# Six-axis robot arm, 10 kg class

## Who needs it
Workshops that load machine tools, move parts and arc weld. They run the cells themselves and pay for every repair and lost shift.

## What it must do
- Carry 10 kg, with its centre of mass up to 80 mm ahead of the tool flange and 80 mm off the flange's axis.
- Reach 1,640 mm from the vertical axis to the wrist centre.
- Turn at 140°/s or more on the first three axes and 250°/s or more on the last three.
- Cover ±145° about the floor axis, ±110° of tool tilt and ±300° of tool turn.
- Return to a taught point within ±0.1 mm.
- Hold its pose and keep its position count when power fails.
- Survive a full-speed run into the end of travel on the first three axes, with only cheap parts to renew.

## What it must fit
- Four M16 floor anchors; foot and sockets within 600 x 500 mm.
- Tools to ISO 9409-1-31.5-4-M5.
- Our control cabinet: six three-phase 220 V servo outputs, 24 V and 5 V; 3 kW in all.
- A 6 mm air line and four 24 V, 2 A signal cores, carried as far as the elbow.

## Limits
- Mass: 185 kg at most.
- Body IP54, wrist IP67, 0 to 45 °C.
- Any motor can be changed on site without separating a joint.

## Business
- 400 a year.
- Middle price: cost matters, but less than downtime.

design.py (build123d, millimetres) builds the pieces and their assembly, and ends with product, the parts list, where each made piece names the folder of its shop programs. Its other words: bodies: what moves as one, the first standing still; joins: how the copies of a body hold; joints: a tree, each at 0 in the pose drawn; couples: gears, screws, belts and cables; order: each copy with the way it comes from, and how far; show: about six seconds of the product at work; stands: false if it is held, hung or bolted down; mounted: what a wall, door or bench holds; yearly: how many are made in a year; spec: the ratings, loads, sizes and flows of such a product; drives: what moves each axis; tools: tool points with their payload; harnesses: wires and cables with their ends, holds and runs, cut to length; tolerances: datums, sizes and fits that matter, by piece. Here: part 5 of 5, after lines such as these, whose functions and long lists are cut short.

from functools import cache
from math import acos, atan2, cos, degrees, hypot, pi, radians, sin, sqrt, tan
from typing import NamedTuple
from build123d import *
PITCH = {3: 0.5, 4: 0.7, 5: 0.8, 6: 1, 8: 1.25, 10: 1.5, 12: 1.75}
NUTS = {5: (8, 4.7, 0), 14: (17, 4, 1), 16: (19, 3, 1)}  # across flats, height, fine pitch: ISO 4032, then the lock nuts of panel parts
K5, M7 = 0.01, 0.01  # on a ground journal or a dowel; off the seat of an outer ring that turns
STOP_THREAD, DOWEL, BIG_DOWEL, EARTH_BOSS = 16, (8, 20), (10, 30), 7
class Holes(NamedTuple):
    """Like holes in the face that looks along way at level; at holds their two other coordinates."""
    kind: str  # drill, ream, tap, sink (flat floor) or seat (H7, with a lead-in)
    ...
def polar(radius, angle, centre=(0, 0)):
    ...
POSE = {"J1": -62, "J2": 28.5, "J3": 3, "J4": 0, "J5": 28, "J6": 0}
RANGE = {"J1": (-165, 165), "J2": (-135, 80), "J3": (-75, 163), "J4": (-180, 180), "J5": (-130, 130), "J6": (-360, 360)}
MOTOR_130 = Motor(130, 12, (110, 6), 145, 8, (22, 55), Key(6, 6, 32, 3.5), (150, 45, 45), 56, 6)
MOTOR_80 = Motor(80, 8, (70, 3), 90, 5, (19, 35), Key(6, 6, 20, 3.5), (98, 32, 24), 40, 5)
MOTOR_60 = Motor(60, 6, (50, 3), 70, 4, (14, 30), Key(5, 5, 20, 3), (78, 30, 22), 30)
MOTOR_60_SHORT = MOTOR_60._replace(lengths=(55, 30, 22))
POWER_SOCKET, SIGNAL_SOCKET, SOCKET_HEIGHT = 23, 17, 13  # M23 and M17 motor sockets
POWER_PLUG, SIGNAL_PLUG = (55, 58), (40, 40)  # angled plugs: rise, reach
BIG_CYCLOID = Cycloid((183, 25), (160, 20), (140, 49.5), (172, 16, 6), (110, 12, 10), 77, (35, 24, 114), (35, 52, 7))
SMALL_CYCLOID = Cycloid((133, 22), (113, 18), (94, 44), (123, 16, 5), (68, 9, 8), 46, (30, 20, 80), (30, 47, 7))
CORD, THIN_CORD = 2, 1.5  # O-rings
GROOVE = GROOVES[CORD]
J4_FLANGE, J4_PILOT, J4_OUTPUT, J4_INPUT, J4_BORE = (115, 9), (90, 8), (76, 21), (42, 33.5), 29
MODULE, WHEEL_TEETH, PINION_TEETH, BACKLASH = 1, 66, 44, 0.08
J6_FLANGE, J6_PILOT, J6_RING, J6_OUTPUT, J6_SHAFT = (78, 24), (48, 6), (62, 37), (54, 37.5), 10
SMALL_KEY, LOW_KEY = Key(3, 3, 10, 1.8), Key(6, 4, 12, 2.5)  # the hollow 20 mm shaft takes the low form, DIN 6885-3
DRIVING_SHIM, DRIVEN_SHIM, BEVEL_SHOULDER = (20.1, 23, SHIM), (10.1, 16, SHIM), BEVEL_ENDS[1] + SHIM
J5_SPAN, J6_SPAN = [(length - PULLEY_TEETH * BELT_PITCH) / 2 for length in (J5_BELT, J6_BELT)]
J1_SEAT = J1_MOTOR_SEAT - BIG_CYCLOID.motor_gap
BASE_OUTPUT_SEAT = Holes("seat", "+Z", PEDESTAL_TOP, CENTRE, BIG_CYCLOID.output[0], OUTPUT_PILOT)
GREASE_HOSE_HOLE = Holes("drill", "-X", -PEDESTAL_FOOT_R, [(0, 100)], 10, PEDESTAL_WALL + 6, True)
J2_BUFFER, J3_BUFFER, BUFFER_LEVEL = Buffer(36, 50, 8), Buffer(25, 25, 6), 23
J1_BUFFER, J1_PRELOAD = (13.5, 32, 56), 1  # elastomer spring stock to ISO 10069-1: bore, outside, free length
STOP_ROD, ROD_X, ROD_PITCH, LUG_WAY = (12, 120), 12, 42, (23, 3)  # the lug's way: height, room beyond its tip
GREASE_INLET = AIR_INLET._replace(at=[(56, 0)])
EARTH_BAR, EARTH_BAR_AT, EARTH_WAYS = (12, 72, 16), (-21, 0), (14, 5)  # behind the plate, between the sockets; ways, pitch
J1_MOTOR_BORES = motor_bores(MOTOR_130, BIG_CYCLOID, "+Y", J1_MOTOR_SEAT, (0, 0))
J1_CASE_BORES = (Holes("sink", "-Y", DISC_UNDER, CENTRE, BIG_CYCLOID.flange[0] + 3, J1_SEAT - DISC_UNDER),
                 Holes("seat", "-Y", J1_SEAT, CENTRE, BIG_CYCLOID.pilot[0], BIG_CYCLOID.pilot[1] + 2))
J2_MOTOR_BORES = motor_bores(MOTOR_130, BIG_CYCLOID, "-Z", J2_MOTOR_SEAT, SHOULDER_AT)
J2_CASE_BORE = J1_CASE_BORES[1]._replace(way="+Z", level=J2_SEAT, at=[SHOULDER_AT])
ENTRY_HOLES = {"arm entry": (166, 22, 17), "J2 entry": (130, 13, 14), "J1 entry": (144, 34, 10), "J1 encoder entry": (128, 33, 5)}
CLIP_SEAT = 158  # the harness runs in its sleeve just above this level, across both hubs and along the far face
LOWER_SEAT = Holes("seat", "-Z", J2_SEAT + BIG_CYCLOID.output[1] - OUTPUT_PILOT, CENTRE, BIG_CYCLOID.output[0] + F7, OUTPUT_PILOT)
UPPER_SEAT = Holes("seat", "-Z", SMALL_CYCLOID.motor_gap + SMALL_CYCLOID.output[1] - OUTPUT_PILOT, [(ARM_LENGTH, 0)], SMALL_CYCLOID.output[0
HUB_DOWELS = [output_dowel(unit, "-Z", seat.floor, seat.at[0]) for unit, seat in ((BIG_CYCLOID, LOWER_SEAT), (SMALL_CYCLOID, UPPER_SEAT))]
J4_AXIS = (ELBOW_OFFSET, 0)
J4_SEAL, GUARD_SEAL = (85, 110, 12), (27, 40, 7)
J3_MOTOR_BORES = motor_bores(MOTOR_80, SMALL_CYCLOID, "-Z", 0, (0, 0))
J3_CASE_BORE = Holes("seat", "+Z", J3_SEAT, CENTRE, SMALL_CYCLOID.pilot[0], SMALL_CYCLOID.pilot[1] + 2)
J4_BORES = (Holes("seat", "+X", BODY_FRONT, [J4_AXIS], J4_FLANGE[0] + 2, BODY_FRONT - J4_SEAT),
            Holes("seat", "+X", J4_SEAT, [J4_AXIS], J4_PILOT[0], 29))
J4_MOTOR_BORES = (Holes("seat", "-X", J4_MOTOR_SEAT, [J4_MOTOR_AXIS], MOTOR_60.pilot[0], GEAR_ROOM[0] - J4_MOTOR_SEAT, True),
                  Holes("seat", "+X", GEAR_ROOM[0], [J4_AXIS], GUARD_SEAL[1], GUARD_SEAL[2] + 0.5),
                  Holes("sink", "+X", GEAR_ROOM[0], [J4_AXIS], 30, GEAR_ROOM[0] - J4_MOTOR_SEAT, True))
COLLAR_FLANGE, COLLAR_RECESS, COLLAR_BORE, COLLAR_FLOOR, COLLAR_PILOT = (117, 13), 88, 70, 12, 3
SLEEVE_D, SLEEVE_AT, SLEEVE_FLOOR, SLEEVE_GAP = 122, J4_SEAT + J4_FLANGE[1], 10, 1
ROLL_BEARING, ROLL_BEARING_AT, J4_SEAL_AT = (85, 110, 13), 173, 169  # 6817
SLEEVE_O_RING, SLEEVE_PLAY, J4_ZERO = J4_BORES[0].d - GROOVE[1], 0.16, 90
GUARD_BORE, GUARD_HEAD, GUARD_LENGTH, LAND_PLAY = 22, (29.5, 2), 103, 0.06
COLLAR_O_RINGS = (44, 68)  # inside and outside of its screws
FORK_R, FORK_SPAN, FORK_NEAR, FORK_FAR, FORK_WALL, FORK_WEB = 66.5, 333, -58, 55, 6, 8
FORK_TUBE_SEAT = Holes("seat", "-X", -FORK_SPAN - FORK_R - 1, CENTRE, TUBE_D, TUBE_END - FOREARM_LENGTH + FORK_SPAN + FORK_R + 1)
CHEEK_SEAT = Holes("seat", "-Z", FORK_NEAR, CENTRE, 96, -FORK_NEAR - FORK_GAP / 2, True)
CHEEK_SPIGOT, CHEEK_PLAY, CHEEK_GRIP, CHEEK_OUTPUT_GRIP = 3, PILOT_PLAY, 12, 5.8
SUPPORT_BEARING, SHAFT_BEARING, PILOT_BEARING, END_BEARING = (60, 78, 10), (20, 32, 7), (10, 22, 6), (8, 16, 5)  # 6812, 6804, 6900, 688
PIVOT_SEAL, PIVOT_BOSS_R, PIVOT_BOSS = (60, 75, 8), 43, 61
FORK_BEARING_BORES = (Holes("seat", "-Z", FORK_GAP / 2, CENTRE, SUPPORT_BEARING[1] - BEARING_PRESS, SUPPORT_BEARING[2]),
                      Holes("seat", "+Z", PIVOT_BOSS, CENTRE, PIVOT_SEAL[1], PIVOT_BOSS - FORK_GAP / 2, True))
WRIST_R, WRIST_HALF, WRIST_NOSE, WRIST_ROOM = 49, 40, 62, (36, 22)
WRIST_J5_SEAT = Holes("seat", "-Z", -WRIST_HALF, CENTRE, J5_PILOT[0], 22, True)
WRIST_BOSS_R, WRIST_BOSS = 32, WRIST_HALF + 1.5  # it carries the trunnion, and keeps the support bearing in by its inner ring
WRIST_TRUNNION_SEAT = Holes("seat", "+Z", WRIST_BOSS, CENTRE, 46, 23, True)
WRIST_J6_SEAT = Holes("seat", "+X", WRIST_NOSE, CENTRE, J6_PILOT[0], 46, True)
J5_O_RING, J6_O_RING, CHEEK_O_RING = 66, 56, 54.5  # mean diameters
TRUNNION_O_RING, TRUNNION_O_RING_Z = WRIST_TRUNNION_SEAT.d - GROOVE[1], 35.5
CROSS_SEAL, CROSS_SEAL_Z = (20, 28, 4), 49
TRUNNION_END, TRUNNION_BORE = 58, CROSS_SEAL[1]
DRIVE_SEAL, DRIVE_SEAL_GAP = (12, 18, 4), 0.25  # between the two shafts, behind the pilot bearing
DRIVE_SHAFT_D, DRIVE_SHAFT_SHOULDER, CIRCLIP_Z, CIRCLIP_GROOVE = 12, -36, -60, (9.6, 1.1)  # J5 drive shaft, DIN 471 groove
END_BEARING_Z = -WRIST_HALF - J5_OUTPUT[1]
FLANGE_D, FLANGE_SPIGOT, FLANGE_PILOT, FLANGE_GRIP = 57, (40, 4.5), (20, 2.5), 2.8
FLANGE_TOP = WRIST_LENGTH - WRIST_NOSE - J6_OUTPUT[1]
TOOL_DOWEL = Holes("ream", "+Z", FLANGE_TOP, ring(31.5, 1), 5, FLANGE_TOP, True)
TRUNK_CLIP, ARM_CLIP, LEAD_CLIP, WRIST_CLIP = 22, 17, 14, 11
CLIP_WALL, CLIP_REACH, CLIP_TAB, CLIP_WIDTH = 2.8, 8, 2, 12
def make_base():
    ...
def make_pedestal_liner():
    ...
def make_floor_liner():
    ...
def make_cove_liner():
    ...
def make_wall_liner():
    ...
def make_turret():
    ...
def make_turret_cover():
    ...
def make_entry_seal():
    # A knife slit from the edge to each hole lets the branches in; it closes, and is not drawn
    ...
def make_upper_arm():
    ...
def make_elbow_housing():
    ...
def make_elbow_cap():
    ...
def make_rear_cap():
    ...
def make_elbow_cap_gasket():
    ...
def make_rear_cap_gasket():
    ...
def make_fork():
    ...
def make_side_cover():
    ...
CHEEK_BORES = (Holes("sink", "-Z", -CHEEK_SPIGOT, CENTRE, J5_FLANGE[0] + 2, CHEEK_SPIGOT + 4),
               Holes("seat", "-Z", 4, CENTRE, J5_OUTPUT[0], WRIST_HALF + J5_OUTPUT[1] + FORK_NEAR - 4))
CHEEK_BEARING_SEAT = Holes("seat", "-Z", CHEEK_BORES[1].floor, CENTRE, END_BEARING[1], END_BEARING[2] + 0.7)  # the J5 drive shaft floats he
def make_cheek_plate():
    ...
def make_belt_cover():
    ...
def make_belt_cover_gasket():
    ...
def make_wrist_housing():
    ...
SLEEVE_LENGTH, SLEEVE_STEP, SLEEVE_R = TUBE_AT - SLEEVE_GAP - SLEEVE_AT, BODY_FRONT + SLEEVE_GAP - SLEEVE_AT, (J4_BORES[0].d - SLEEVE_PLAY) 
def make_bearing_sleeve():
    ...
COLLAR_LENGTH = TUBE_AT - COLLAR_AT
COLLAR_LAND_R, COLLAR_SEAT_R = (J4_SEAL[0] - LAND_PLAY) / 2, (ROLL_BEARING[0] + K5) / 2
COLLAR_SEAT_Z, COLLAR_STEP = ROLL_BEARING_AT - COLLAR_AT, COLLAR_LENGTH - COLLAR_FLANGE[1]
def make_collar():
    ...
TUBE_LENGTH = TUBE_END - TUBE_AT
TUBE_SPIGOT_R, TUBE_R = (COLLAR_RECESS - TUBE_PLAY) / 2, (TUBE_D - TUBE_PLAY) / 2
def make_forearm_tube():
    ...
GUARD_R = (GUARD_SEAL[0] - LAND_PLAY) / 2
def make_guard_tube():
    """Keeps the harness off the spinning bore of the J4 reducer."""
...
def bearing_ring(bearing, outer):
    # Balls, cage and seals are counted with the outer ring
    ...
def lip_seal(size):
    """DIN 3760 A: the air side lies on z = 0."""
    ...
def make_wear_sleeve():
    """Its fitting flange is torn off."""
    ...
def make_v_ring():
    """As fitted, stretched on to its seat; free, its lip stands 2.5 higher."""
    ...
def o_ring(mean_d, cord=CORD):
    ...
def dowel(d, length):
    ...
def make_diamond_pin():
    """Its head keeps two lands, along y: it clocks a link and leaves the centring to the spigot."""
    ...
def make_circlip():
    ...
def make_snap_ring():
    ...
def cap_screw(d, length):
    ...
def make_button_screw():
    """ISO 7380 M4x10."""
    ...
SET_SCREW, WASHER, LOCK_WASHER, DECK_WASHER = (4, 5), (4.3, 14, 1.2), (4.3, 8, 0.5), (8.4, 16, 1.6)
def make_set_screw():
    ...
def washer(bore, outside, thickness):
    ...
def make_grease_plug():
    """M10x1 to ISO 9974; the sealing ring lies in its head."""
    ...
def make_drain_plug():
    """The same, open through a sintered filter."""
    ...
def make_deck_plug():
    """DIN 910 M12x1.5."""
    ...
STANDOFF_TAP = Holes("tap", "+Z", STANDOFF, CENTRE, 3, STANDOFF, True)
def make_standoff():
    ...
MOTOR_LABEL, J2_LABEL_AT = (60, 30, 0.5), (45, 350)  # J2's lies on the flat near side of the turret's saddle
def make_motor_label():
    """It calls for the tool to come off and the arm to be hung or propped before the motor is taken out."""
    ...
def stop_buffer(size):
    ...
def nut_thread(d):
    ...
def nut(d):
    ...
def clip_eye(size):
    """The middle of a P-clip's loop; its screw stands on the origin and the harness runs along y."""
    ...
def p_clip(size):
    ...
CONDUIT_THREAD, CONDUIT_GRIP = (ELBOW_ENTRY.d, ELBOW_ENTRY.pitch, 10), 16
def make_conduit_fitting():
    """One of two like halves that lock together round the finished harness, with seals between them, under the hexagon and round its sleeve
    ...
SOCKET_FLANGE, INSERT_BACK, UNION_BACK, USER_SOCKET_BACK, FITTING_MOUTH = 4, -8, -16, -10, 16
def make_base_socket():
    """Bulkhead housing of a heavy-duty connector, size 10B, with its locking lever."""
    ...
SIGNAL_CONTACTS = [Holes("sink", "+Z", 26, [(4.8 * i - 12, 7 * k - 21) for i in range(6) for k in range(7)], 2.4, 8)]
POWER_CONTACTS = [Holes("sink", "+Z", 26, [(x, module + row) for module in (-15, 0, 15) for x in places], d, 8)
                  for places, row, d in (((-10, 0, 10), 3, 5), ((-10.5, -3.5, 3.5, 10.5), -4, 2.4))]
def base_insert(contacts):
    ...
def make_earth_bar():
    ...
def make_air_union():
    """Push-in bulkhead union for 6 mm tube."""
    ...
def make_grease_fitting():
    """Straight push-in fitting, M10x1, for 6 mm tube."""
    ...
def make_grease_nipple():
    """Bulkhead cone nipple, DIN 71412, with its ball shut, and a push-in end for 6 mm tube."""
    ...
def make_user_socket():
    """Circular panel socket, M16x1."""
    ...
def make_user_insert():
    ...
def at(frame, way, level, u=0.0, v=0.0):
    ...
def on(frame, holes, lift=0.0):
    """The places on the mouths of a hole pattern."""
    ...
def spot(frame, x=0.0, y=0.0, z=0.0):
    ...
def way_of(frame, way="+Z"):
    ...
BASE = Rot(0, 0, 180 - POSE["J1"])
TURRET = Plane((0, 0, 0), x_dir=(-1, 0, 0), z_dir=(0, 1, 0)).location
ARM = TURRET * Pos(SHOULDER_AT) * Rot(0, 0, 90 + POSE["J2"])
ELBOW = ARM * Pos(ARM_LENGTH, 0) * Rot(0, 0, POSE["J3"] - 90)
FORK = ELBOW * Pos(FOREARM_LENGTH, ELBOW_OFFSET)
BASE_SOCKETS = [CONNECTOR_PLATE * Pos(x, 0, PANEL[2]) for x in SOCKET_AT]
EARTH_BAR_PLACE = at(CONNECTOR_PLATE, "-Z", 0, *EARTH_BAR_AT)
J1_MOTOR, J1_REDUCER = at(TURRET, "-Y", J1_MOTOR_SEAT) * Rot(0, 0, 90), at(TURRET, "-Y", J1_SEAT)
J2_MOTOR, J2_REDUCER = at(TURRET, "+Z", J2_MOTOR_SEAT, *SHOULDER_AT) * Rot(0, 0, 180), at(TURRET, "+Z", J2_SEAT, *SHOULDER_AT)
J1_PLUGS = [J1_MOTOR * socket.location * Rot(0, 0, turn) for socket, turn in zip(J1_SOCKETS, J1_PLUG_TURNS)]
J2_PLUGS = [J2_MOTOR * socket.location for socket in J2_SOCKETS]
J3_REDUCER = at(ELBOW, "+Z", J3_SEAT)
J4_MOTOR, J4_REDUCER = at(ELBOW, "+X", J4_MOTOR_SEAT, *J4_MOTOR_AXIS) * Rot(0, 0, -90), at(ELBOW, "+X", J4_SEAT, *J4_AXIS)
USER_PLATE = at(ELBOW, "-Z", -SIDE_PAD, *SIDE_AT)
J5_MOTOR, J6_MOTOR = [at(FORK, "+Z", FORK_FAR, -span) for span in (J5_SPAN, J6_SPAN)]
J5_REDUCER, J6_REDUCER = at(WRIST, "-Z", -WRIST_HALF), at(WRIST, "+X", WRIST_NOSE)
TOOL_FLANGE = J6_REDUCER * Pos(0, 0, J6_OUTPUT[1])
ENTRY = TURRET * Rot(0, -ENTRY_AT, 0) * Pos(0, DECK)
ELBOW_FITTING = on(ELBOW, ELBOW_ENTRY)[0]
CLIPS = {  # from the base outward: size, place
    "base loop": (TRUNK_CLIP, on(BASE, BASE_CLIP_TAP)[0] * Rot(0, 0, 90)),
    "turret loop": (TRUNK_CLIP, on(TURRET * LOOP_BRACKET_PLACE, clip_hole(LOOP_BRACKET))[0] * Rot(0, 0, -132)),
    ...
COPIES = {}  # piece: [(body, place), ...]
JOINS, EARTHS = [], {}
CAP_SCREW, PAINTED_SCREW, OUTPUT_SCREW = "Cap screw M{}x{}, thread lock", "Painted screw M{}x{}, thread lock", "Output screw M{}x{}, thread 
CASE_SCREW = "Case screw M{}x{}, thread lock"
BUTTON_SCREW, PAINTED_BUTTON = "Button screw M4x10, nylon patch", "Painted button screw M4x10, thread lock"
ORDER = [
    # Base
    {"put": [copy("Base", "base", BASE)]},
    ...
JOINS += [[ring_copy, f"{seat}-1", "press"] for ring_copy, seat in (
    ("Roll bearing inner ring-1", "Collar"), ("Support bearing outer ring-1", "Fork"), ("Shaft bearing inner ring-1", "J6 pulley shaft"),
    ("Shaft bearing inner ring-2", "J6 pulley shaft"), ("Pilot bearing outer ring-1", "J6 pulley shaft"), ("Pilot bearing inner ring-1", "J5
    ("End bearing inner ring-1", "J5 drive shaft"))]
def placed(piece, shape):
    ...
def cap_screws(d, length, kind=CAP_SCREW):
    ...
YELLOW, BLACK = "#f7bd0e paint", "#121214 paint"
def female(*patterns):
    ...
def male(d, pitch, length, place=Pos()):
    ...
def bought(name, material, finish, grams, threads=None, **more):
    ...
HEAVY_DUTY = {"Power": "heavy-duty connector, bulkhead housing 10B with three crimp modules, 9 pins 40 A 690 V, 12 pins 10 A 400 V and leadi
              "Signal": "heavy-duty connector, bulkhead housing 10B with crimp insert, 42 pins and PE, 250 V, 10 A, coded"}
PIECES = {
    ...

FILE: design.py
    "V-ring": bought("V-ring seal, type L, for a 360 mm seat, NBR", "rubber NBR", "black rubber", 45, flexible=True),
    "Grease nipple": bought("bulkhead grease nipple M14x1 with check ball, push-in end for 6 mm tube", "steel", "zinc steel", 28, male(GREASE_INLET.d, 1, 13)),
    "Grease fitting": bought("push-in lubrication fitting M10x1 with sealing ring, 6 mm tube", "brass", "nickel", 14, male(10, 1, 8)),
    **{f"Lock nut M{d}": bought(f"panel lock nut M{d}x{NUTS[d][2]}, {NUTS[d][0]} across flats", "brass", "nickel", 3, female(nut_thread(d))) for d in (14, 16)},
    "Nut M5": {"bought": "ISO4032 M5", "finish": "zinc steel"},
    "Deck washer": {"bought": "ISO7089 M8", "finish": "zinc steel"},
    **{f"{joint} stop buffer": bought(f"stop buffer {d} x {length}, solid polyurethane 95 Shore A, stud M{stud} x 8", "TPU", "black rubber", round(d * d * length / 800), male(stud, PITCH[stud], 8))
       for joint, (d, length, stud) in (("J2", J2_BUFFER), ("J3", J3_BUFFER))},
    "J1 stop buffer": bought("hollow stop buffer {} x {} x {}, polyurethane 95 Shore A, cut from stock".format(*J1_BUFFER), "TPU", "black rubber", 44),
    "Drain plug": bought("breather and drain plug M10x1 with sintered filter, hexagon socket 5", "brass", "nickel", 6, male(10, 1, 8)),
    "Grease plug": bought("screw plug M10x1 with captive NBR sealing ring, steel, hexagon socket 5", "steel", YELLOW, 7, male(10, 1, 8)),
    "Deck plug": bought("screw plug DIN910 M12x1.5, steel, hexagon head 13", "steel", YELLOW, 22, male(12, 1.5, 12)),
    "Standoff": bought("hexagon standoff M3 x 15, tapped through, brass", "brass", "nickel", 2.5, female(STANDOFF_TAP)),
    "Motor label": bought("printed warning label {} x {} x {}, polycarbonate, self-adhesive".format(*MOTOR_LABEL), "PC", "white plastic", 1.1),
    "Circlip": bought("shaft circlip DIN 471 10 x 1, groove 9.6 x 1.1", "spring steel", "blackened steel", 0.4, flexible=True),
    "Snap ring": bought("bore circlip SB 22 x 1, groove 23 x 1.1", "spring steel", "blackened steel", 0.9, flexible=True),
    "End washer": bought("large washer 4.3 x 14 x 1.2, steel", "steel", "zinc steel", 1.3),
    "Set screw, thread lock": {"bought": "ISO4026 M4x5"},
    "Earth stud": {"bought": "ISO4762 M4x6", "finish": "zinc steel"},
    "Earth lock washer": bought("serrated lock washer 4.3 x 8 x 0.5, outer teeth", "spring steel", "zinc steel", 0.15),
    BUTTON_SCREW: {"bought": "ISO7380 M4x10", "finish": "blackened steel"},
    PAINTED_BUTTON: {"bought": "ISO7380 M4x10", "finish": YELLOW},
    **{name: {"bought": "ISO4762 " + name.split()[2].rstrip(",") + grade, "finish": finish}
       for kind, grade, finish in (("Cap screw", "", "zinc steel"), ("Painted screw", "", YELLOW),
                                   ("Case screw", " 12.9", "blackened steel"), ("Output screw", " 12.9", "blackened steel"))
       for name in COPIES if name.startswith(kind)},
}


def fit(d, z, size, ra=0.8):
    """A round face about the piece's own axis."""
    return {"at": [0, 0, z], "d": d, "size": size, "ra": ra}


def seated(seat, **more):
    """H7; a seat that is drawn at the middle of another band keeps that middle."""
    return {"at": spot(on(Pos(), seat)[0], z=-seat.depth / 2), "d": seat.d, "size": "JS7" if seat.d % 1 else "H7", "ra": 1.6, **more}


def fits(*features, **more):
    return {"general": "ISO 2768-mK", "features": [seated(f) if isinstance(f, Holes) else f for f in features], **more}


def datums(seat, land):
    """The face round a seat's mouth, then the seat."""
    place = on(Pos(), seat)[0]
    return [spot(place, seat.d / 2 + land), spot(place, seat.d / 2, 0, -3)]


TOLERANCES = {
    "Base": fits(BASE_OUTPUT_SEAT),
    "Turret": fits(J1_CASE_BORES[1], J2_CASE_BORE, J1_MOTOR_BORES[0], J2_MOTOR_BORES[0], *(seated(bores[1], size="H8") for bores in (J1_MOTOR_BORES, J2_MOTOR_BORES))),
    "Upper arm": fits(LOWER_SEAT, UPPER_SEAT),
    # The J4 spur pair's centres are held within 0.025, and the J3 motor's seat within 0.015 of its reducer's, which is datum C
    "Elbow housing": fits(J3_CASE_BORE, seated(J3_MOTOR_BORES[0], position=0.03), J4_BORES[1], seated(J4_MOTOR_BORES[0], position=0.05),
                          *(seated(seat, size="H8") for seat in (J4_BORES[0], J3_MOTOR_BORES[1], J4_MOTOR_BORES[1])),
                          datums=datums(J4_BORES[1], 2) + datums(J3_CASE_BORE, 2)[1:]),
    "Bearing sleeve": fits(fit(J4_PILOT[0], SLEEVE_FLOOR / 2, "H7"), fit(ROLL_BEARING[1], ROLL_BEARING_AT - SLEEVE_AT, "JS7") | {"position": 0.02},
                           fit(2 * SLEEVE_R, SLEEVE_FLOOR, "js8", 1.6), fit(SLEEVE_O_RING - GROOVE[1], SLEEVE_FLOOR / 2, "js9", 1.6)),
    "Collar": fits(fit(J4_OUTPUT[0], -1, "H7"), fit(2 * COLLAR_SEAT_R, COLLAR_SEAT_Z + 6, "js6") | {"position": 0.025}, fit(2 * COLLAR_LAND_R, COLLAR_FLOOR, "js7"),
                   fit(COLLAR_RECESS, COLLAR_LENGTH - 3, "H7", 1.6) | {"position": 0.05}, fit(GUARD_SEAL[0], COLLAR_FLOOR / 2, "H8", 1.6)),
    "Guard tube": fits(fit(2 * GUARD_R, -GUARD_LENGTH / 2, "js8", 0.4)),
    "Forearm tube": fits(fit(2 * TUBE_SPIGOT_R, -2, "js7", 1.6), fit(2 * TUBE_R, TUBE_LENGTH - 3, "js7", 1.6) | {"position": 0.05}),
    "Fork": fits(CHEEK_SEAT, seated(FORK_BEARING_BORES[0], position=0.045), FORK_TUBE_SEAT,
                 fit(PIVOT_SEAL[1], PIVOT_BOSS - PIVOT_SEAL[2] / 2, "H8", 1.6), datums=datums(CHEEK_SEAT, 1.5)),
    "Cheek plate": fits(CHEEK_BORES[1], seated(CHEEK_BEARING_SEAT, position=0.02), fit(CHEEK_SEAT.d - CHEEK_PLAY, -CHEEK_SPIGOT / 2, "js7", 1.6) | {"position": 0.02}),
    # The shims behind the mitre gears take up what these faces leave
    "Wrist housing": fits(WRIST_J5_SEAT, seated(WRIST_TRUNNION_SEAT, position=0.02), seated(WRIST_J6_SEAT, position=0.05),
                          {"at": [2 - WRIST_BOSS_R, 0, WRIST_BOSS], "place": 0.05}, {"at": [WRIST_NOSE, WRIST_ROOM[0], 0], "place": 0.05}, datums=datums(WRIST_J5_SEAT, 2)),
    "Trunnion": fits(fit(2 * TRUNNION_R, FORK_FAR - 5, "js6") | {"position": 0.02}, fit(2 * TRUNNION_SPIGOT_R, WRIST_HALF - 1, "js7"), fit(TRUNNION_BORE, CROSS_SEAL_Z, "H8", 1.6),
                     *(fit(SHAFT_BEARING[1], z, "H7") for z in (BEVEL_SHOULDER + 3, TRUNNION_END - 3))),
    "J6 pulley shaft": fits(fit(2 * CROSS_R, CROSS_SEAL_Z, "h5", 0.4), fit(PILOT_BEARING[1] - M7, PILOT_BEARING_Z + 2, "JS7"), fit(DRIVE_SEAL[1], DRIVE_SEAL_Z - 2, "H8", 1.6)),
    "J5 drive shaft": fits(fit(2 * DRIVE_TIP_R, END_BEARING_Z - 2, "h5"), *(fit(2 * DRIVE_END_R, z, "h5") for z in DRIVE_KEYS_AT), fit(DRIVE_SHAFT_D, DRIVE_SEAL_Z - 2, "h8", 0.4)),
    "J5 pulley": fits(fit(J5_PULLEY_BORE, 0, "JS7", 1.6)),
    "Motor pulley": fits(fit(MOTOR_60.shaft[0], 0, "H7", 1.6)),
    "J4 pinion": fits(fit(MOTOR_60.shaft[0], 0, "H7", 1.6)),
    "J4 wheel": fits(fit(J4_INPUT[0], 1, "H7", 1.6)),
    "Tool flange": fits(fit(FLANGE_SPIGOT[0], FLANGE_TOP - 2, "h8"), FLANGE_SEAT, TOOL_DOWEL, fit(2 * FLANGE_PILOT_R, -1, "js7")),
}

BODIES = {"base": []}
for piece, copies in COPIES.items():
    for number, (body, _) in enumerate(copies, 1):
        BODIES.setdefault(body, []).append(f"{piece}-{number}")


def hinge(name, fixed, moving, frame):
    limits = {"range": [end - POSE[name] for end in RANGE[name]]} if name in RANGE else {}
    return {"name": name, "type": "hinge", "on": fixed, "moves": moving, "at": spot(frame), "axis": way_of(frame), **limits}

JOINTS = [
    hinge("J1", "base", "turret", at(BASE, "+Z", J1_SEAT - BIG_CYCLOID.flange[1] / 2)),
    hinge("J2", "turret", "upper arm", J2_REDUCER * Pos(0, 0, BIG_CYCLOID.flange[1] / 2)),
    hinge("J3", "upper arm", "elbow", J3_REDUCER * Pos(0, 0, SMALL_CYCLOID.flange[1] / 2)),
    hinge("J4", "elbow", "forearm", J4_REDUCER * Pos(0, 0, J4_FLANGE[1])),
    hinge("J5", "forearm", "wrist", FORK),
    hinge("J6", "wrist", "flange", J6_REDUCER * Pos(0, 0, J6_FLANGE[1])),
    hinge("J1 rotor", "turret", "J1 rotor", J1_MOTOR),
    hinge("J2 rotor", "turret", "J2 rotor", J2_MOTOR),
    hinge("J3 rotor", "elbow", "J3 rotor", ELBOW),
    hinge("J4 input", "elbow", "J4 input", J4_REDUCER),
    hinge("J4 rotor", "elbow", "J4 rotor", J4_MOTOR),
    hinge("J5 input", "wrist", "J5 input", FORK),
    hinge("J5 rotor", "forearm", "J5 rotor", J5_MOTOR),
    hinge("J6 input", "wrist", "J6 input", J6_REDUCER),
    hinge("J6 pulley shaft", "wrist", "J6 pulley shaft", at(FORK, "+Z", WRIST_HALF)),
    hinge("J6 rotor", "forearm", "J6 rotor", J6_MOTOR),
]
COUPLES = [
    {"follows": "J1 rotor", "drive": "J1", "ratio": 121, "between": ["Main reducer input gear-1", "Main reducer output-1"], "unit": True},
    {"follows": "J2 rotor", "drive": "J2", "ratio": 121, "between": ["Main reducer input gear-2", "Main reducer output-2"], "unit": True},
    {"follows": "J3 rotor", "drive": "J3", "ratio": -126, "between": ["Elbow reducer input gear-1", "Elbow reducer output-1"], "unit": True},
    {"follows": "J4 input", "drive": "J4", "ratio": -50, "between": ["J4 wave generator-1", "J4 reducer output-1"], "unit": True},
    {"follows": "J4 rotor", "drive": "J4 input", "ratio": -WHEEL_TEETH / PINION_TEETH, "between": ["J4 pinion-1", "J4 wheel-1"]},
    # The wrist's shafts are counted against the wrist. In truth the J5 motor turns 80 times for J5, and the J6 motor once with it
    {"follows": "J5 input", "drive": "J5", "ratio": -81, "between": ["J5 wave generator-1", "J5 reducer housing-1"], "unit": True},
    {"follows": "J5 rotor", "drive": "J5 input", "between": ["Motor pulley-2", "J5 pulley-1"], "belt": "J5 belt-1"},
    {"follows": "J6 input", "drive": "J6", "ratio": -50, "between": ["J6 wave generator-1", "J6 reducer output-1"], "unit": True},
    {"follows": "J6 pulley shaft", "drive": "J6 input", "ratio": -1, "between": ["Driving mitre gear-1", "Driven mitre gear-1"]},
    {"follows": "J6 rotor", "drive": "J6 pulley shaft", "between": ["Motor pulley-1", "J6 pulley shaft-1"], "belt": "J6 belt-1"},
]
DRIVES = [{"joint": joint, "by": [motor.format("stator"), motor.format("rotor")], "rated": rated, "peak": peak, "speed": speed, "brake": True}
          for joint, motor, rated, peak, speed in (("J1", "J1 motor {}-1", 460, 1380, 170), ("J2", "J2 motor {}-1", 600, 1500, 160), ("J3", "J3 motor {}-1", 245, 612, 180),
                                                   ("J4", "J4 motor {}-1", 39, 98, 330), ("J5", "Wrist motor {}-2", 34, 74, 360), ("J6", "Wrist motor {}-1", 16, 34, 600))]
DRIVES[-1]["with"] = "J5"


def move(seconds, *angles):
    """To axis angles as the controller counts them."""
    return {"move": {joint: angle - POSE[joint] for joint, angle in zip(POSE, angles)}, "seconds": seconds}


SHOW = [move(1.3, -62, -15, -5, 0, -70, 0), move(0.6, -62, -32, -14, 0, -44, 0), move(0.6, -62, -10, 0, 0, -80, 0),
        move(1.6, 105, -20, 15, 90, -60, 180), move(0.9, 105, -48, 12, 0, -54, 360), move(1.8, *POSE.values())]

# ================================================================ wiring
# The controller stands in a cabinet of its own; its stop button drops the drives' contactor and the brakes' 24 V.
# Rails, all from the cabinet:
#   motors    220 V three-phase from six servo drives, power socket: J1 7.5 A, J2 10 A and J3 5 A on its 40 A pins 1 to 9,
#             J4 2.8 A, J5 and J6 1.6 A on its 10 A pins 10 to 18; 3 x at peak
#   brakes    24 V from each drive's brake output, signal socket: J1 and J2 0.9 A, J3 0.5 A, J4 to J6 0.3 A
#   encoders  5 V, 0.5 A, and one RS-485 pair to each drive, signal socket, through the encoder board; all screens are earthed in the base
#   backup    3.6 V from the board's two cells to the encoders' turn counters
#   user      four cores, 24 V, 2 A, from the signal socket, and a 6 mm air hose, both to the elbow's side plate
#   earth     from the power socket's leading PE contact to a bar; from there a core to each motor, and one to a stud on the base,
#             connector plate, turret, upper arm, elbow housing and fork
# Fuses and breakers are in the cabinet; each cell has a resistor and a blocking diode on the board.
# The arm harness rolls in a U round the pedestal (J1) and bends across the hubs of J2 and J3; outside the castings the
# leads of the J1 and J2 motors lie in conduit, and the run that flexes along the arm in a closed polyurethane sleeve.
# The wrist harness plugs into it under the rear cap, and twists along J4.

MOTOR_WIRES = {"J1": (16, 7.5, 0.9), "J2": (14, 10, 0.9), "J3": (18, 5, 0.5), "J4": (22, 2.8, 0.3), "J5": (22, 1.6, 0.3), "J6": (22, 1.6, 0.3)}  # AWG, motor A, brake A
WRIST_AXES = ("J5", "J6")
BONDS = {"plate earth": (14, "-X"), "base earth": (14, "+X"), "turret earth": (14, "+Y"), "arm earth": (18, "-X"), "elbow earth": (18, "+Y"), "fork earth": (20, "-Y")}  # AWG, way out
ENCODER_CORES = [("+5V", "red"), ("GND", "black"), ("{}_A", "blue"), ("{}_B", "violet"), ("VBAT", "brown"), ("GND", "white"), ("SCREEN", "screen")]
LINK_NETS = ["+5V", "+5V", "GND", "GND", *(f"{axis}_{line}" for axis in POSE for line in "AB"), "SCREEN", "SCREEN"]
LINK_COLOURS = ["white", "green", "brown", "yellow", "grey", "pink", "blue", "red", "black", "violet", "grey-pink", "red-blue",
                "white-green", "brown-green", "white-yellow", "yellow-brown"]  # DIN 47100; each 5 V core is paired with a return
J1_LOOP = [(130, 84), (100, 82), (68, 86), (38, 110), (24, 160), (38, 212), (62, 235)]  # bearing, height
J2_BOW = [(-83, 148), (-77, 95), (-50, 49), (-6, 19), (46, 8), (152, 21), (258, 20)]
J3_BOW = [(374, -47), (426, -50), (527, -21), (625, 15), (678, 21), (729, 10), (770, -21)]
ELBOW_BOW = [(124, 112, 182), (152, 144, 198), (148, 190, 208), (110, 220, 198), (70, 216, 170), (50, 194, 130)]
FAN_WAY = (16, 170, 28)  # away from the guard tube's mouth
J3_WAY = [(163, 0), (145, -36), (80, -38), (48, -70)]  # past the J4 motor
INLINE_PAIRS = {"wrist power": ("Micro-Fit 2x7", (-60, 150, 40)), "wrist signal": ("DF11 14", (-60, 122, 40))}  # beside the J4 motor
HARNESS_LEVEL = CLIP_SEAT + ARM_CLIP / 2 + CLIP_WALL


def plug_end(on_copy, drawn, kind, place, size):
    rise, reach = size
    return {"on": on_copy, "drawn": drawn, "by": kind, "at": spot(place, reach, 0, rise), "out": way_of(place, "+X")}


def motor_ends(axis, piece, motor, place):
    return {f"{axis} {name}": {"on": piece.format(part), "by": kind, "at": spot(mouth), "out": way_of(mouth), "row": way_of(mouth, "+X"), "keyed": "by the length of its branch"}
            for name, part, kind, mouth in (("motor", "brake", "Mini-Fit 2x3", place * small_socket(motor, 0).location),
                                            ("encoder", "encoder", "Micro-Fit 2x4", place * small_socket(motor, 1).location))}


def earth_ends(*names):
    return {name: {"on": stud, "by": "ring M4", "at": spot(place), "out": way_of(place, BONDS[name][1]), "row": way_of(place)}
            for name, (stud, place) in EARTHS.items() if name in names}


def inline_ends(other, way):
    return {name: {"body": "elbow", "by": kind, "mates": f"{other}.{name}", "at": spot(ELBOW, *point), "out": way_of(ELBOW, way), "row": way_of(ELBOW, "+Y")}
            for name, (kind, point) in INLINE_PAIRS.items()}


def clip_holds(*sizes):
    return {name: {"by": clip_copy, "at": spot(place * clip_eye(size)), "along": way_of(place, "+Y")} for name, (size, place, clip_copy) in CLIPS.items() if size in sizes}


def hold(frame, point, along, **more):
    return {"at": spot(frame, *point), "along": [round(v, 4) for v in ((frame * Pos(along)).position - frame.position).normalized()], **more}


def led(frame, *points):
    return [spot(frame, *point) for point in points]


def sleeved(*via):
    return {"via": list(via), "cover": "braid"}


def sheathed(*via):
    return {"via": list(via), "cover": "sleeve"}


def in_conduit(bore, *via):
    return {"via": list(via), "cover": f"conduit {bore}"}


def bond(start, name, end=None):
    return ["PE", start, end or f"{name}.1", f"AWG{BONDS[name][0]} green-yellow PTFE flex"]


def pins(end, first, count):
    return [f"{end}.{first + k}" for k in range(count)]


def motor_wires(axis, starts, ends):
    """Three phases, earth and the brake's pair."""
    gauge, amps, brake = MOTOR_WIRES[axis]
    cores = [*((f"{axis}_{phase}", gauge, colour, amps) for phase, colour in zip("UVW", ("red", "white", "black"))), ("PE", gauge, "green-yellow", 0),
             (f"{axis}_BRAKE+", 22, "orange", brake), (f"{axis}_BRAKE-", 22, "grey", brake)]
    return [[net, start, end, f"AWG{size} {colour} PTFE flex 600 V", load] for (net, size, colour, load), start, end in zip(cores, starts, ends)]


def encoder_cable(axis, start, end):
    def pin(at_end, k):
        return str(k + (len(ENCODER_CORES) * WRIST_AXES.index(axis) if at_end in INLINE_PAIRS else 0))

    return {"kind": "6x0.14 screened twisted-pair robot cable", "d": 5, "from": start, "to": end,
            "cores": [[net.format(axis), pin(start, k), pin(end, k), colour, 0.08] for k, (net, colour) in enumerate(ENCODER_CORES, 1)]}


def wrist_pins(axis):
    return pins("wrist power", 1 + 6 * WRIST_AXES.index(axis), 6)


ENDS = {
    **{kind.lower(): {"on": f"{kind} socket-1", "drawn": f"{kind} socket insert-1", "by": f"heavy-duty {count}", "at": spot(place, z=INSERT_BACK), "out": way_of(place, "-Z"),
                      "keyed": "coding pins"} for kind, count, place in zip(HEAVY_DUTY, (22, 42), BASE_SOCKETS)},
    "earth bar": {"on": "Earth bar-1", "by": "ferrule", "at": spot(EARTH_BAR_PLACE, z=EARTH_BAR[2]), "out": way_of(EARTH_BAR_PLACE),
                  "row": way_of(EARTH_BAR_PLACE, "+Y"), "pitch": EARTH_WAYS[1]},
    **earth_ends("plate earth", "base earth", "turret earth", "arm earth", "elbow earth"),
    **{name: {"on": f"Air union-{k}", "by": "fitting", "at": spot(place, z=UNION_BACK), "out": way_of(place, "-Z")}
       for k, (name, (_, place)) in enumerate(zip(("air in", "air out"), COPIES["Air union"]), 1)},
    "user": {"on": "User socket insert-1", "by": "ferrule", "at": spot(COPIES["User socket"][0][1], z=USER_SOCKET_BACK), "out": way_of(USER_PLATE, "-Z"),
             "row": way_of(USER_PLATE, "+Y"), "pitch": 2.5},
    "link": {"board": "Encoder board-1", "ref": "J7"},
    **{f"{axis} board": {"board": "Encoder board-1", "ref": axis, "keyed": "numbered sleeves"} for axis in POSE},
    **motor_ends("J3", "J3 motor {}-1", MOTOR_80, ELBOW),
    **motor_ends("J4", "J4 motor {}-1", MOTOR_60, J4_MOTOR),
    **inline_ends("Wrist harness", "+X"),
}
for k, (axis, plugs) in enumerate((("J1", J1_PLUGS), ("J2", J2_PLUGS)), 1):
    ENDS[f"{axis} motor"] = plug_end(f"{axis} motor stator-1", f"Power plug-{k}", "M23 6", plugs[0], POWER_PLUG)
    ENDS[f"{axis} encoder"] = plug_end(f"{axis} motor encoder-1", f"Encoder plug-{k}", "M17 7", plugs[1], SIGNAL_PLUG)
for name in ("J2 motor", "J2 encoder"):
    ENDS[name]["fitted_in_place"] = True  # their crimped inserts pass the turret's leg; the angled shells are closed round them afterwards

HOLDS = {
    **clip_holds(TRUNK_CLIP, ARM_CLIP, LEAD_CLIP),
    **{name: hold(ENTRY, (r, height, 0), (0, 0, 1), by="Entry seal-1") for name, (r, height, _) in ENTRY_HOLES.items()},
    "elbow entry": hold(ELBOW_FITTING, (0, 0, CONDUIT_GRIP), (0, 0, 1), by="Conduit fitting-1"),
    "board fan": hold(BASE, (-196, -8, 125), (0, -0.2, -1)),
    "box fan": hold(BASE, (-140, 6, 80), (1, 0.6, 0)),
    "J2 fan": hold(TURRET, (118, 328, -100), (-0.3, 0, -1)),
    "elbow fan": hold(ELBOW_FITTING, (-2, 0, -16), (-0.3, 0, -1)),
}

RUNS = [
    # Connector box
    ["power", 160, "box fan"], ["signal", 155, "box fan"], ["earth bar", 140, "box fan"], ["air in", 165, "box fan"],
    ["plate earth", 175, *led(BASE, (-254, -20, 38)), "box fan"], ["base earth", 60, "box fan"], ["link", 180, *led(BASE, (-214, -4, 170)), "signal"],
    *([f"{axis} board", length, "board fan"] for axis, length in zip(POSE, (125, 120, 115, 115, 120, 125))), ["board fan", 79, "box fan"],
    # J1
    sleeved("box fan", 53, "base loop", 570, *led(BASE, *((*polar(140, turn), z) for turn, z in J1_LOOP)), "turret loop", 150, "deck"),
    *(["deck", length, name] for name, length in zip(ENTRY_HOLES, (105, 95, 100, 95))), ["deck", 78, "turret earth"],
    in_conduit(7, "J1 entry", 80, "J1 motor"),
    ["J1 encoder entry", 290, *led(TURRET, (-30, 350, 112), (-40, 395, 90), (-55, 440, 73)), "J1 encoder"],  # close to the motor, out of the upper arm's way
    # J2
    in_conduit(10, "J2 entry", 172, *led(TURRET, (10, 306, 124)), "J2 lead", 225, *led(TURRET, (126, 342, 30), (126, 344, -10)), "J2 fan"),
    in_conduit(7, "J2 fan", 135, *led(TURRET, (98, 345, -160)), "J2 motor"),
    ["J2 fan", 245, *led(TURRET, (93, 335, -210), (112, 362, -275)), "J2 encoder"],
    # Upper arm and J3
    sheathed("arm entry", 155, "shoulder", 535, *led(ARM, *((*p, HARNESS_LEVEL) for p in J2_BOW)), "arm low", 28, "arm high",
             532, *led(ARM, *((*p, HARNESS_LEVEL) for p in J3_BOW)), "elbow", 354, *led(ELBOW, *ELBOW_BOW), "elbow entry"),
    ["arm low", 95, *led(ARM, (275, -15, 168)), "arm earth"],  # it leaves the sleeve by a sealed hole under the clip
    sleeved("elbow entry", 32, "elbow fan", 265, *led(ELBOW, FAN_WAY, *((7, *p) for p in J3_WAY)), "J3 motor"),
    ["elbow fan", 298, *led(ELBOW, FAN_WAY, *((-7, *p) for p in J3_WAY)), "J3 encoder"],
    # J4, the user's lines and the wrist's plugs
    ["elbow fan", 109, *led(ELBOW, FAN_WAY), "J4 motor"], ["elbow fan", 125, "J4 encoder"], ["elbow fan", 140, "elbow earth"],
    ["elbow fan", 128, *led(ELBOW, (10, 194, 0)), "air out"], ["elbow fan", 145, *led(ELBOW, FAN_WAY, (22, 160, 0), (38, 158, -42)), "user"],
    ["elbow fan", 112, "wrist power"], ["elbow fan", 125, "wrist signal"],
]

LINK_PINS, USER_PINS, FORK_EARTH_PIN = len(LINK_COLOURS), 4, "wrist power.13"
EARTH_PINS = iter(pins("earth bar", 1, EARTH_WAYS[0]))
WIRES = [["PE", f"{socket}.PE", next(EARTH_PINS), f"{size} mm2 green-yellow PTFE flex"] for socket, size in (("power", 2.5), ("signal", 1.5))]
WIRES += [bond(next(EARTH_PINS), name, FORK_EARTH_PIN if name == "fork earth" else None) for name in BONDS]
for k, axis in enumerate(POSE):
    WIRES += motor_wires(axis, [*pins("power", 1 + 3 * k, 3), next(EARTH_PINS), *pins("signal", 1 + LINK_PINS + USER_PINS + 2 * k, 2)],
                         wrist_pins(axis) if axis in WRIST_AXES else pins(f"{axis} motor", 1, 6))
WIRES += [[f"USER{pin}", f"signal.{LINK_PINS + pin}", f"user.{pin}", "AWG22 yellow PTFE flex", 2] for pin in range(1, USER_PINS + 1)]
CABLES = [*(encoder_cable(axis, f"{axis} board", "wrist signal" if axis in WRIST_AXES else f"{axis} encoder") for axis in POSE),
          {"kind": "16x0.14 screened twisted-pair cable", "d": 7, "from": "signal", "to": "link",
           "cores": [*([net, str(pin), str(pin), colour, 0.25] for pin, (net, colour) in enumerate(zip(LINK_NETS, LINK_COLOURS), 1)),
                     ["PE>SCREEN", "PE", str(LINK_PINS + 1), "screen", 0]]},
          {"kind": "black PU hose 6x4", "d": 6, "from": "air in", "to": "air out"}]
ARM_HARNESS = {"name": "Arm harness", "after": "J5 belt-1", "ends": ENDS, "holds": HOLDS, "runs": RUNS, "wires": WIRES, "cables": CABLES}

WRIST_HARNESS = {
    "name": "Wrist harness", "after": "J5 belt-1",
    "ends": {**inline_ends("Arm harness", "-X"), **earth_ends("fork earth"),
             **motor_ends("J5", "Wrist motor {}-2", MOTOR_60_SHORT, J5_MOTOR), **motor_ends("J6", "Wrist motor {}-1", MOTOR_60_SHORT, J6_MOTOR)},
    "holds": {**clip_holds(WRIST_CLIP), "J6 fan": hold(FORK, (-230, 38, 20), (1, 0, 0))},
    "runs": [["wrist power", 110, *led(ELBOW, (-105, 162, 22)), "roll"], ["wrist signal", 135, *led(ELBOW, (-112, 148, 22)), "roll"],
             sleeved("roll", 500, *led(ELBOW, *((x, *J4_AXIS) for x in (40, 150, 345))), "fork", 118, "J6 fan"),
             ["fork", 88, "J5 motor"], ["fork", 88, "J5 encoder"], ["J6 fan", 78, "J6 motor"], ["J6 fan", 70, "J6 encoder"], ["J6 fan", 65, "fork earth"]],
    "wires": [bond(FORK_EARTH_PIN, "fork earth"), *(wire for axis in WRIST_AXES for wire in motor_wires(axis, wrist_pins(axis), pins(f"{axis} motor", 1, 6)))],
    "cables": [encoder_cable(axis, "wrist signal", f"{axis} encoder") for axis in WRIST_AXES]}

# J1 is greased from the connector plate; the old grease leaves by the turret's plug
GREASE_LINE = {"name": "Grease line", "after": OUTPUT_SCREW.format(10, 40) + "-1",
               "ends": {name: {"on": f"Grease {name}-1", "by": "fitting", "at": spot(COPIES[f"Grease {name}"][0][1], z=mouth), "out": way_of(COPIES[f"Grease {name}"][0][1], way)}
                        for name, mouth, way in (("nipple", UNION_BACK, "-Z"), ("fitting", FITTING_MOUTH, "+Z"))},
               "runs": [["nipple", 400, *led(BASE, (-190, -60, 85), *((x, *GREASE_HOSE_HOLE.at[0]) for x in (-105, -65))), "fitting"]],
               "cables": [{"kind": "PA hose 6x4", "d": 6, "from": "nipple", "to": "fitting"}]}


if __name__ == "__main__":
    assembly = Compound(children=[
        *placed("Base", make_base()),  # Base
        *placed("Closing plate", make_closing_plate()),  # Closing plate
        *placed("Connector plate", make_connector_plate()),  # Connector plate
        *placed("Battery cover", make_battery_cover()),  # Battery cover
        *placed("Panel gasket", make_panel_gasket()),  # Panel gasket
        *placed("Encoder board", make_encoder_board()),  # Encoder board
        *placed("Stop post", make_stop_post()),  # Stop post
        *placed("J1 stop striker", make_j1_stop_striker()),  # J1 stop striker
        *placed("Floor liner", make_floor_liner()),  # Floor liner
        *placed("Cove liner", make_cove_liner()),  # Cove liner
        *placed("Wall liner", make_wall_liner()),  # Wall liner
        *placed("Pedestal liner", make_pedestal_liner()),  # Pedestal liner
        *placed("Turret", make_turret()),  # Turret
        *placed("Turret cover", make_turret_cover()),  # Turret cover
        *placed("Entry seal", make_entry_seal()),  # Entry seal
        *placed("Loop bracket", make_loop_bracket()),  # Loop bracket
        *placed("Shoulder bracket", make_shoulder_bracket()),  # Shoulder bracket
        *placed("Upper arm", make_upper_arm()),  # Upper arm
        *placed("J2 stop", make_j2_stop()),  # J2 stop
        *placed("J2 stop dog", make_j2_stop_dog()),  # J2 stop dog
        *placed("J3 stop", make_j3_stop()),  # J3 stop
        *placed("J3 stop dog", make_j3_stop_dog()),  # J3 stop dog
        *placed("Shoulder clamp ring", make_shoulder_clamp_ring()),  # Shoulder clamp ring
        *placed("Elbow clamp ring", make_elbow_clamp_ring()),  # Elbow clamp ring
        *placed("Forearm clamp ring", make_forearm_clamp_ring()),  # Forearm clamp ring
        *placed("Shoulder hub cover", make_shoulder_hub_cover()),  # Shoulder hub cover
        *placed("Elbow hub cover", make_elbow_hub_cover()),  # Elbow hub cover
        *placed("Elbow housing", make_elbow_housing()),  # Elbow housing
        *placed("Elbow cap", make_elbow_cap()),  # Elbow cap
        *placed("Rear cap", make_rear_cap()),  # Rear cap
        *placed("Elbow cap gasket", make_elbow_cap_gasket()),  # Elbow cap gasket
        *placed("Rear cap gasket", make_rear_cap_gasket()),  # Rear cap gasket
        *placed("Side plate", make_side_plate()),  # Side plate
        *placed("Elbow bracket", make_elbow_bracket()),  # Elbow bracket
        *placed("Roll bracket", make_roll_bracket()),  # Roll bracket
        *placed("J4 wheel", make_j4_wheel()),  # J4 wheel
        *placed("J4 pinion", make_j4_pinion()),  # J4 pinion
        *placed("Bearing sleeve", make_bearing_sleeve()),  # Bearing sleeve
        *placed("Collar", make_collar()),  # Collar
        *placed("Guard tube", make_guard_tube()),  # Guard tube
        *placed("Forearm tube", make_forearm_tube()),  # Forearm tube
        *placed("Fork", make_fork()),  # Fork
        *placed("Side cover", make_side_cover()),  # Side cover
        *placed("Cheek plate", make_cheek_plate()),  # Cheek plate
        *placed("Belt cover", make_belt_cover()),  # Belt cover
        *placed("Belt cover gasket", make_belt_cover_gasket()),  # Belt cover gasket
        *placed("Motor plate", make_motor_plate()),  # Motor plate
        *placed("Motor pulley", make_motor_pulley()),  # Motor pulley
        *placed("J5 pulley", make_j5_pulley()),  # J5 pulley
        *placed("J5 drive shaft", make_j5_drive_shaft()),  # J5 drive shaft
        *placed("J6 pulley shaft", make_j6_pulley_shaft()),  # J6 pulley shaft
        *placed("Trunnion", make_trunnion()),  # Trunnion
        *placed("Wrist housing", make_wrist_housing()),  # Wrist housing
        *placed("Tool flange", make_tool_flange()),  # Tool flange
        *placed("J1 motor stator", motor_stator(MOTOR_130, J1_SOCKETS[0])),  # J1 motor stator
        *placed("J1 motor rotor", motor_rotor(MOTOR_130)),  # J1 motor rotor
        *placed("J1 motor brake", motor_brake(MOTOR_130)),  # J1 motor brake
        *placed("J1 motor encoder", big_encoder(J1_SOCKETS[1])),  # J1 motor encoder
        *placed("J2 motor stator", motor_stator(MOTOR_130, J2_SOCKETS[0])),  # J2 motor stator
        *placed("J2 motor rotor", motor_rotor(MOTOR_130)),  # J2 motor rotor
        *placed("J2 motor brake", motor_brake(MOTOR_130)),  # J2 motor brake
        *placed("J2 motor encoder", big_encoder(J2_SOCKETS[1])),  # J2 motor encoder
        *placed("J3 motor stator", motor_stator(MOTOR_80)),  # J3 motor stator
        *placed("J3 motor rotor", motor_rotor(MOTOR_80)),  # J3 motor rotor
        *placed("J3 motor brake", motor_brake(MOTOR_80)),  # J3 motor brake
        *placed("J3 motor encoder", small_encoder(MOTOR_80)),  # J3 motor encoder
        *placed("J4 motor stator", motor_stator(MOTOR_60)),  # J4 motor stator
        *placed("J4 motor rotor", motor_rotor(MOTOR_60)),  # J4 motor rotor
        *placed("J4 motor brake", motor_brake(MOTOR_60)),  # J4 motor brake
        *placed("J4 motor encoder", small_encoder(MOTOR_60)),  # J4 motor encoder
        *placed("Wrist motor stator", motor_stator(MOTOR_60_SHORT)),  # Wrist motor stator
        *placed("Wrist motor rotor", motor_rotor(MOTOR_60_SHORT)),  # Wrist motor rotor
        *placed("Wrist motor brake", motor_brake(MOTOR_60_SHORT)),  # Wrist motor brake
        *placed("Wrist motor encoder", small_encoder(MOTOR_60_SHORT)),  # Wrist motor encoder
        *placed("Main reducer case", cycloid_case(BIG_CYCLOID)),  # Main reducer case
        *placed("Main reducer output", cycloid_output(BIG_CYCLOID)),  # Main reducer output
        *placed("Main reducer input gear", input_gear(MOTOR_130, BIG_CYCLOID)),  # Main reducer input gear
        *placed("Main input seal", lip_seal(BIG_CYCLOID.seal)),  # Main input seal
        *placed("Main case O-ring", o_ring(case_o_ring(BIG_CYCLOID))),  # Main case O-ring
        *placed("Main output O-ring", o_ring(output_o_ring(BIG_CYCLOID))),  # Main output O-ring
        *placed("Elbow reducer case", cycloid_case(SMALL_CYCLOID)),  # Elbow reducer case
        *placed("Elbow reducer output", cycloid_output(SMALL_CYCLOID)),  # Elbow reducer output
        *placed("Elbow reducer input gear", input_gear(MOTOR_80, SMALL_CYCLOID)),  # Elbow reducer input gear
        *placed("Elbow input seal", lip_seal(SMALL_CYCLOID.seal)),  # Elbow input seal
        *placed("Elbow case O-ring", o_ring(case_o_ring(SMALL_CYCLOID))),  # Elbow case O-ring
        *placed("Elbow output O-ring", o_ring(output_o_ring(SMALL_CYCLOID))),  # Elbow output O-ring
        *placed("J4 reducer housing", make_j4_reducer_housing()),  # J4 reducer housing
        *placed("J4 reducer output", make_j4_reducer_output()),  # J4 reducer output
        *placed("J4 wave generator", make_j4_wave_generator()),  # J4 wave generator
        *placed("J5 reducer housing", make_j5_reducer_housing()),  # J5 reducer housing
        *placed("J5 circular spline", make_j5_circular_spline()),  # J5 circular spline
        *placed("J5 wave generator", make_j5_wave_generator()),  # J5 wave generator
        *placed("J6 reducer housing", make_j6_reducer_housing()),  # J6 reducer housing
        *placed("J6 reducer output", make_j6_reducer_output()),  # J6 reducer output
        *placed("J6 wave generator", make_j6_wave_generator()),  # J6 wave generator
        *placed("J6 reducer bearing ring", make_j6_bearing_ring()),  # J6 reducer bearing ring
        *placed("Driving mitre gear", mitre_gear(SHAFT_BEARING[0], LOW_KEY)),  # Driving mitre gear
        *placed("Driven mitre gear", mitre_gear(J6_SHAFT, SMALL_KEY)),  # Driven mitre gear
        *placed("J5 belt", timing_belt(J5_SPAN)),  # J5 belt
        *placed("J6 belt", timing_belt(J6_SPAN)),  # J6 belt
        *placed("Support bearing inner ring", bearing_ring(SUPPORT_BEARING, False)),  # Support bearing inner ring
        *placed("Support bearing outer ring", bearing_ring(SUPPORT_BEARING, True)),  # Support bearing outer ring
        *placed("Shaft bearing inner ring", bearing_ring(SHAFT_BEARING, False)),  # Shaft bearing inner ring
        *placed("Shaft bearing outer ring", bearing_ring(SHAFT_BEARING, True)),  # Shaft bearing outer ring
        *placed("Pilot bearing inner ring", bearing_ring(PILOT_BEARING, False)),  # Pilot bearing inner ring
        *placed("Pilot bearing outer ring", bearing_ring(PILOT_BEARING, True)),  # Pilot bearing outer ring
        *placed("End bearing inner ring", bearing_ring(END_BEARING, False)),  # End bearing inner ring
        *placed("End bearing outer ring", bearing_ring(END_BEARING, True)),  # End bearing outer ring
        *placed("Roll bearing inner ring", bearing_ring(ROLL_BEARING, False)),  # Roll bearing inner ring
        *placed("Roll bearing outer ring", bearing_ring(ROLL_BEARING, True)),  # Roll bearing outer ring
        *placed("Driving gear shim", washer(*DRIVING_SHIM)),  # Driving gear shim
        *placed("Driven gear shim", washer(*DRIVEN_SHIM)),  # Driven gear shim
        *placed("Circlip", make_circlip()),  # Circlip
        *placed("Sleeve O-ring", o_ring(SLEEVE_O_RING)),  # Sleeve O-ring
        *placed("J5 reducer O-ring", o_ring(J5_O_RING)),  # J5 reducer O-ring
        *placed("J6 reducer O-ring", o_ring(J6_O_RING)),  # J6 reducer O-ring
        *placed("Trunnion O-ring", o_ring(TRUNNION_O_RING)),  # Trunnion O-ring
        *placed("Cheek plate O-ring", o_ring(CHEEK_O_RING, THIN_CORD)),  # Cheek plate O-ring
        *placed("Pivot seal", lip_seal(PIVOT_SEAL)),  # Pivot seal
        *placed("Trunnion seal", lip_seal(CROSS_SEAL)),  # Trunnion seal
        *placed("Drive shaft seal", lip_seal(DRIVE_SEAL)),  # Drive shaft seal
        *placed("Collar wear sleeve", make_wear_sleeve()),  # Collar wear sleeve
        *placed("Collar seal", lip_seal(J4_SEAL)),  # Collar seal
        *placed("Guard tube seal", lip_seal(GUARD_SEAL)),  # Guard tube seal
        *placed("Motor O-ring 130", o_ring(motor_o_ring(MOTOR_130))),  # Motor O-ring 130
        *placed("Motor O-ring 80", o_ring(motor_o_ring(MOTOR_80))),  # Motor O-ring 80
        *placed("Motor O-ring 60", o_ring(motor_o_ring(MOTOR_60))),  # Motor O-ring 60
        *placed("Key 6x32", parallel_key(MOTOR_130.key)),  # Key 6x32
        *placed("Key 6x20", parallel_key(MOTOR_80.key)),  # Key 6x20
        *placed("Key 5x20", parallel_key(MOTOR_60.key)),  # Key 5x20
        *placed("Key 6x12", parallel_key(LOW_KEY)),  # Key 6x12
        *placed("Key 3x10", parallel_key(SMALL_KEY)),  # Key 3x10
        *placed("Dowel 4x24", dowel(4, 24)),  # Dowel 4x24
        *placed("Dowel 5x16", dowel(5, 16)),  # Dowel 5x16
        *placed("Dowel 8x20", dowel(8, 20)),  # Dowel 8x20
        *placed("Dowel 10x30", dowel(*BIG_DOWEL)),  # Dowel 10x30
        *placed("Dowel 12x120", dowel(*STOP_ROD)),  # Dowel 12x120
        *placed("Diamond pin", make_diamond_pin()),  # Diamond pin
        *placed("Trunk clip", p_clip(TRUNK_CLIP)),  # Trunk clip
        *placed("Arm clip", p_clip(ARM_CLIP)),  # Arm clip
        *placed("Lead clip", p_clip(LEAD_CLIP)),  # Lead clip
        *placed("Wrist clip", p_clip(WRIST_CLIP)),  # Wrist clip
        *placed("Power plug", angled_plug(POWER_SOCKET, POWER_PLUG)),  # Power plug
        *placed("Encoder plug", angled_plug(SIGNAL_SOCKET, SIGNAL_PLUG)),  # Encoder plug
        *placed("Power socket insert", base_insert(POWER_CONTACTS)),  # Power socket insert
        *placed("Signal socket insert", base_insert(SIGNAL_CONTACTS)),  # Signal socket insert
        *placed("User socket insert", make_user_insert()),  # User socket insert
        *placed("Power socket", make_base_socket()),  # Power socket
        *placed("Signal socket", make_base_socket()),  # Signal socket
        *placed("Earth bar", make_earth_bar()),  # Earth bar
        *placed("User socket", make_user_socket()),  # User socket
        *placed("Air union", make_air_union()),  # Air union
        *placed("Conduit fitting", make_conduit_fitting()),  # Conduit fitting
        *placed("V-ring", make_v_ring()),  # V-ring

        *placed("J1 stop buffer", washer(*J1_BUFFER)),  # J1 stop buffer
        *placed("J2 stop buffer", stop_buffer(J2_BUFFER)),  # J2 stop buffer
        *placed("J3 stop buffer", stop_buffer(J3_BUFFER)),  # J3 stop buffer
        *placed("Drain plug", make_drain_plug()),  # Drain plug
        *placed("Deck washer", washer(*DECK_WASHER)),  # Deck washer
        *placed("Grease nipple", make_grease_nipple()),  # Grease nipple
        *placed("Grease fitting", make_grease_fitting()),  # Grease fitting
        *placed("Grease plug", make_grease_plug()),  # Grease plug
        *placed("Deck plug", make_deck_plug()),  # Deck plug
        *placed("Standoff", make_standoff()),  # Standoff
        *placed("Motor label", make_motor_label()),  # Motor label
        *placed("Snap ring", make_snap_ring()),  # Snap ring
        *placed("End washer", washer(*WASHER)),  # End washer
        *placed("Earth lock washer", washer(*LOCK_WASHER)),  # Earth lock washer
        *placed("Set screw, thread lock", make_set_screw()),  # Set screw, thread lock
        *placed("Nut M5", nut(5)),  # Nut M5
        *placed("Lock nut M14", nut(14)),  # Lock nut M14
        *placed("Lock nut M16", nut(16)),  # Lock nut M16
        *placed("Collar O-ring 44", o_ring(COLLAR_O_RINGS[0])),  # Collar O-ring 44
        *placed("Collar O-ring 68", o_ring(COLLAR_O_RINGS[1])),  # Collar O-ring 68
        *placed("Earth stud", cap_screw(4, 6)),  # Earth stud
        *placed("Button screw M4x10, nylon patch", make_button_screw()),  # Button screw M4x10, nylon patch
        *placed("Painted button screw M4x10, thread lock", make_button_screw()),  # Painted button screw M4x10, thread lock
        *cap_screws(3, 8),  # Cap screw M3x8, thread lock
        *cap_screws(3, 16),  # Cap screw M3x16, thread lock
        *cap_screws(3, 25),  # Cap screw M3x25, thread lock
        *cap_screws(4, 8),  # Cap screw M4x8, thread lock
        *cap_screws(4, 10),  # Cap screw M4x10, thread lock
        *cap_screws(4, 12),  # Cap screw M4x12, thread lock
        *cap_screws(4, 16),  # Cap screw M4x16, thread lock
        *cap_screws(4, 20),  # Cap screw M4x20, thread lock
        *cap_screws(4, 30),  # Cap screw M4x30, thread lock
        *cap_screws(5, 10),  # Cap screw M5x10, thread lock
        *cap_screws(5, 12),  # Cap screw M5x12, thread lock
        *cap_screws(5, 20),  # Cap screw M5x20, thread lock
        *cap_screws(5, 55),  # Cap screw M5x55, thread lock
        *cap_screws(6, 30),  # Cap screw M6x30, thread lock
        *cap_screws(6, 70),  # Cap screw M6x70, thread lock
        *cap_screws(8, 16),  # Cap screw M8x16, thread lock
        *cap_screws(8, 25),  # Cap screw M8x25, thread lock
        *cap_screws(8, 30),  # Cap screw M8x30, thread lock
        *cap_screws(8, 40),  # Cap screw M8x40, thread lock
        *cap_screws(10, 25),  # Cap screw M10x25, thread lock
        *cap_screws(5, 35, CASE_SCREW),  # Case screw M5x35, thread lock
        *cap_screws(6, 35, CASE_SCREW),  # Case screw M6x35, thread lock
        *cap_screws(8, 35, OUTPUT_SCREW),  # Output screw M8x35, thread lock
        *cap_screws(10, 40, OUTPUT_SCREW),  # Output screw M10x40, thread lock
        *cap_screws(3, 12, PAINTED_SCREW),  # Painted screw M3x12, thread lock
        *cap_screws(4, 20, PAINTED_SCREW),  # Painted screw M4x20, thread lock
        *cap_screws(5, 20, PAINTED_SCREW),  # Painted screw M5x20, thread lock
    ])

product = {
    "name": "Six-axis industrial robot arm, 10 kg, 1640 mm",
    "yearly": 400,
    "pieces": PIECES,
    "bodies": BODIES,
    "joins": JOINS,
    "joints": JOINTS,
    "couples": COUPLES,
    "drives": DRIVES,
    "tools": [{"on": "Tool flange-1", "at": spot(TOOL_FLANGE, z=FLANGE_TOP), "payload_kg": 10}],
    "harnesses": [ARM_HARNESS, WRIST_HARNESS, GREASE_LINE],
    "tolerances": TOLERANCES,
    "order": ORDER,
    "show": SHOW,
    "stands": False,
    "mounted": ["Base-1"],  # by four M16 anchors and two dowels, which the site supplies
    "spec": {"grams": 185000, "watts": 3000, "volts": 220, "ip": 54, "celsius": [0, 45], "mates": [["Tool flange-1", "PCD 31.5"]]},
}
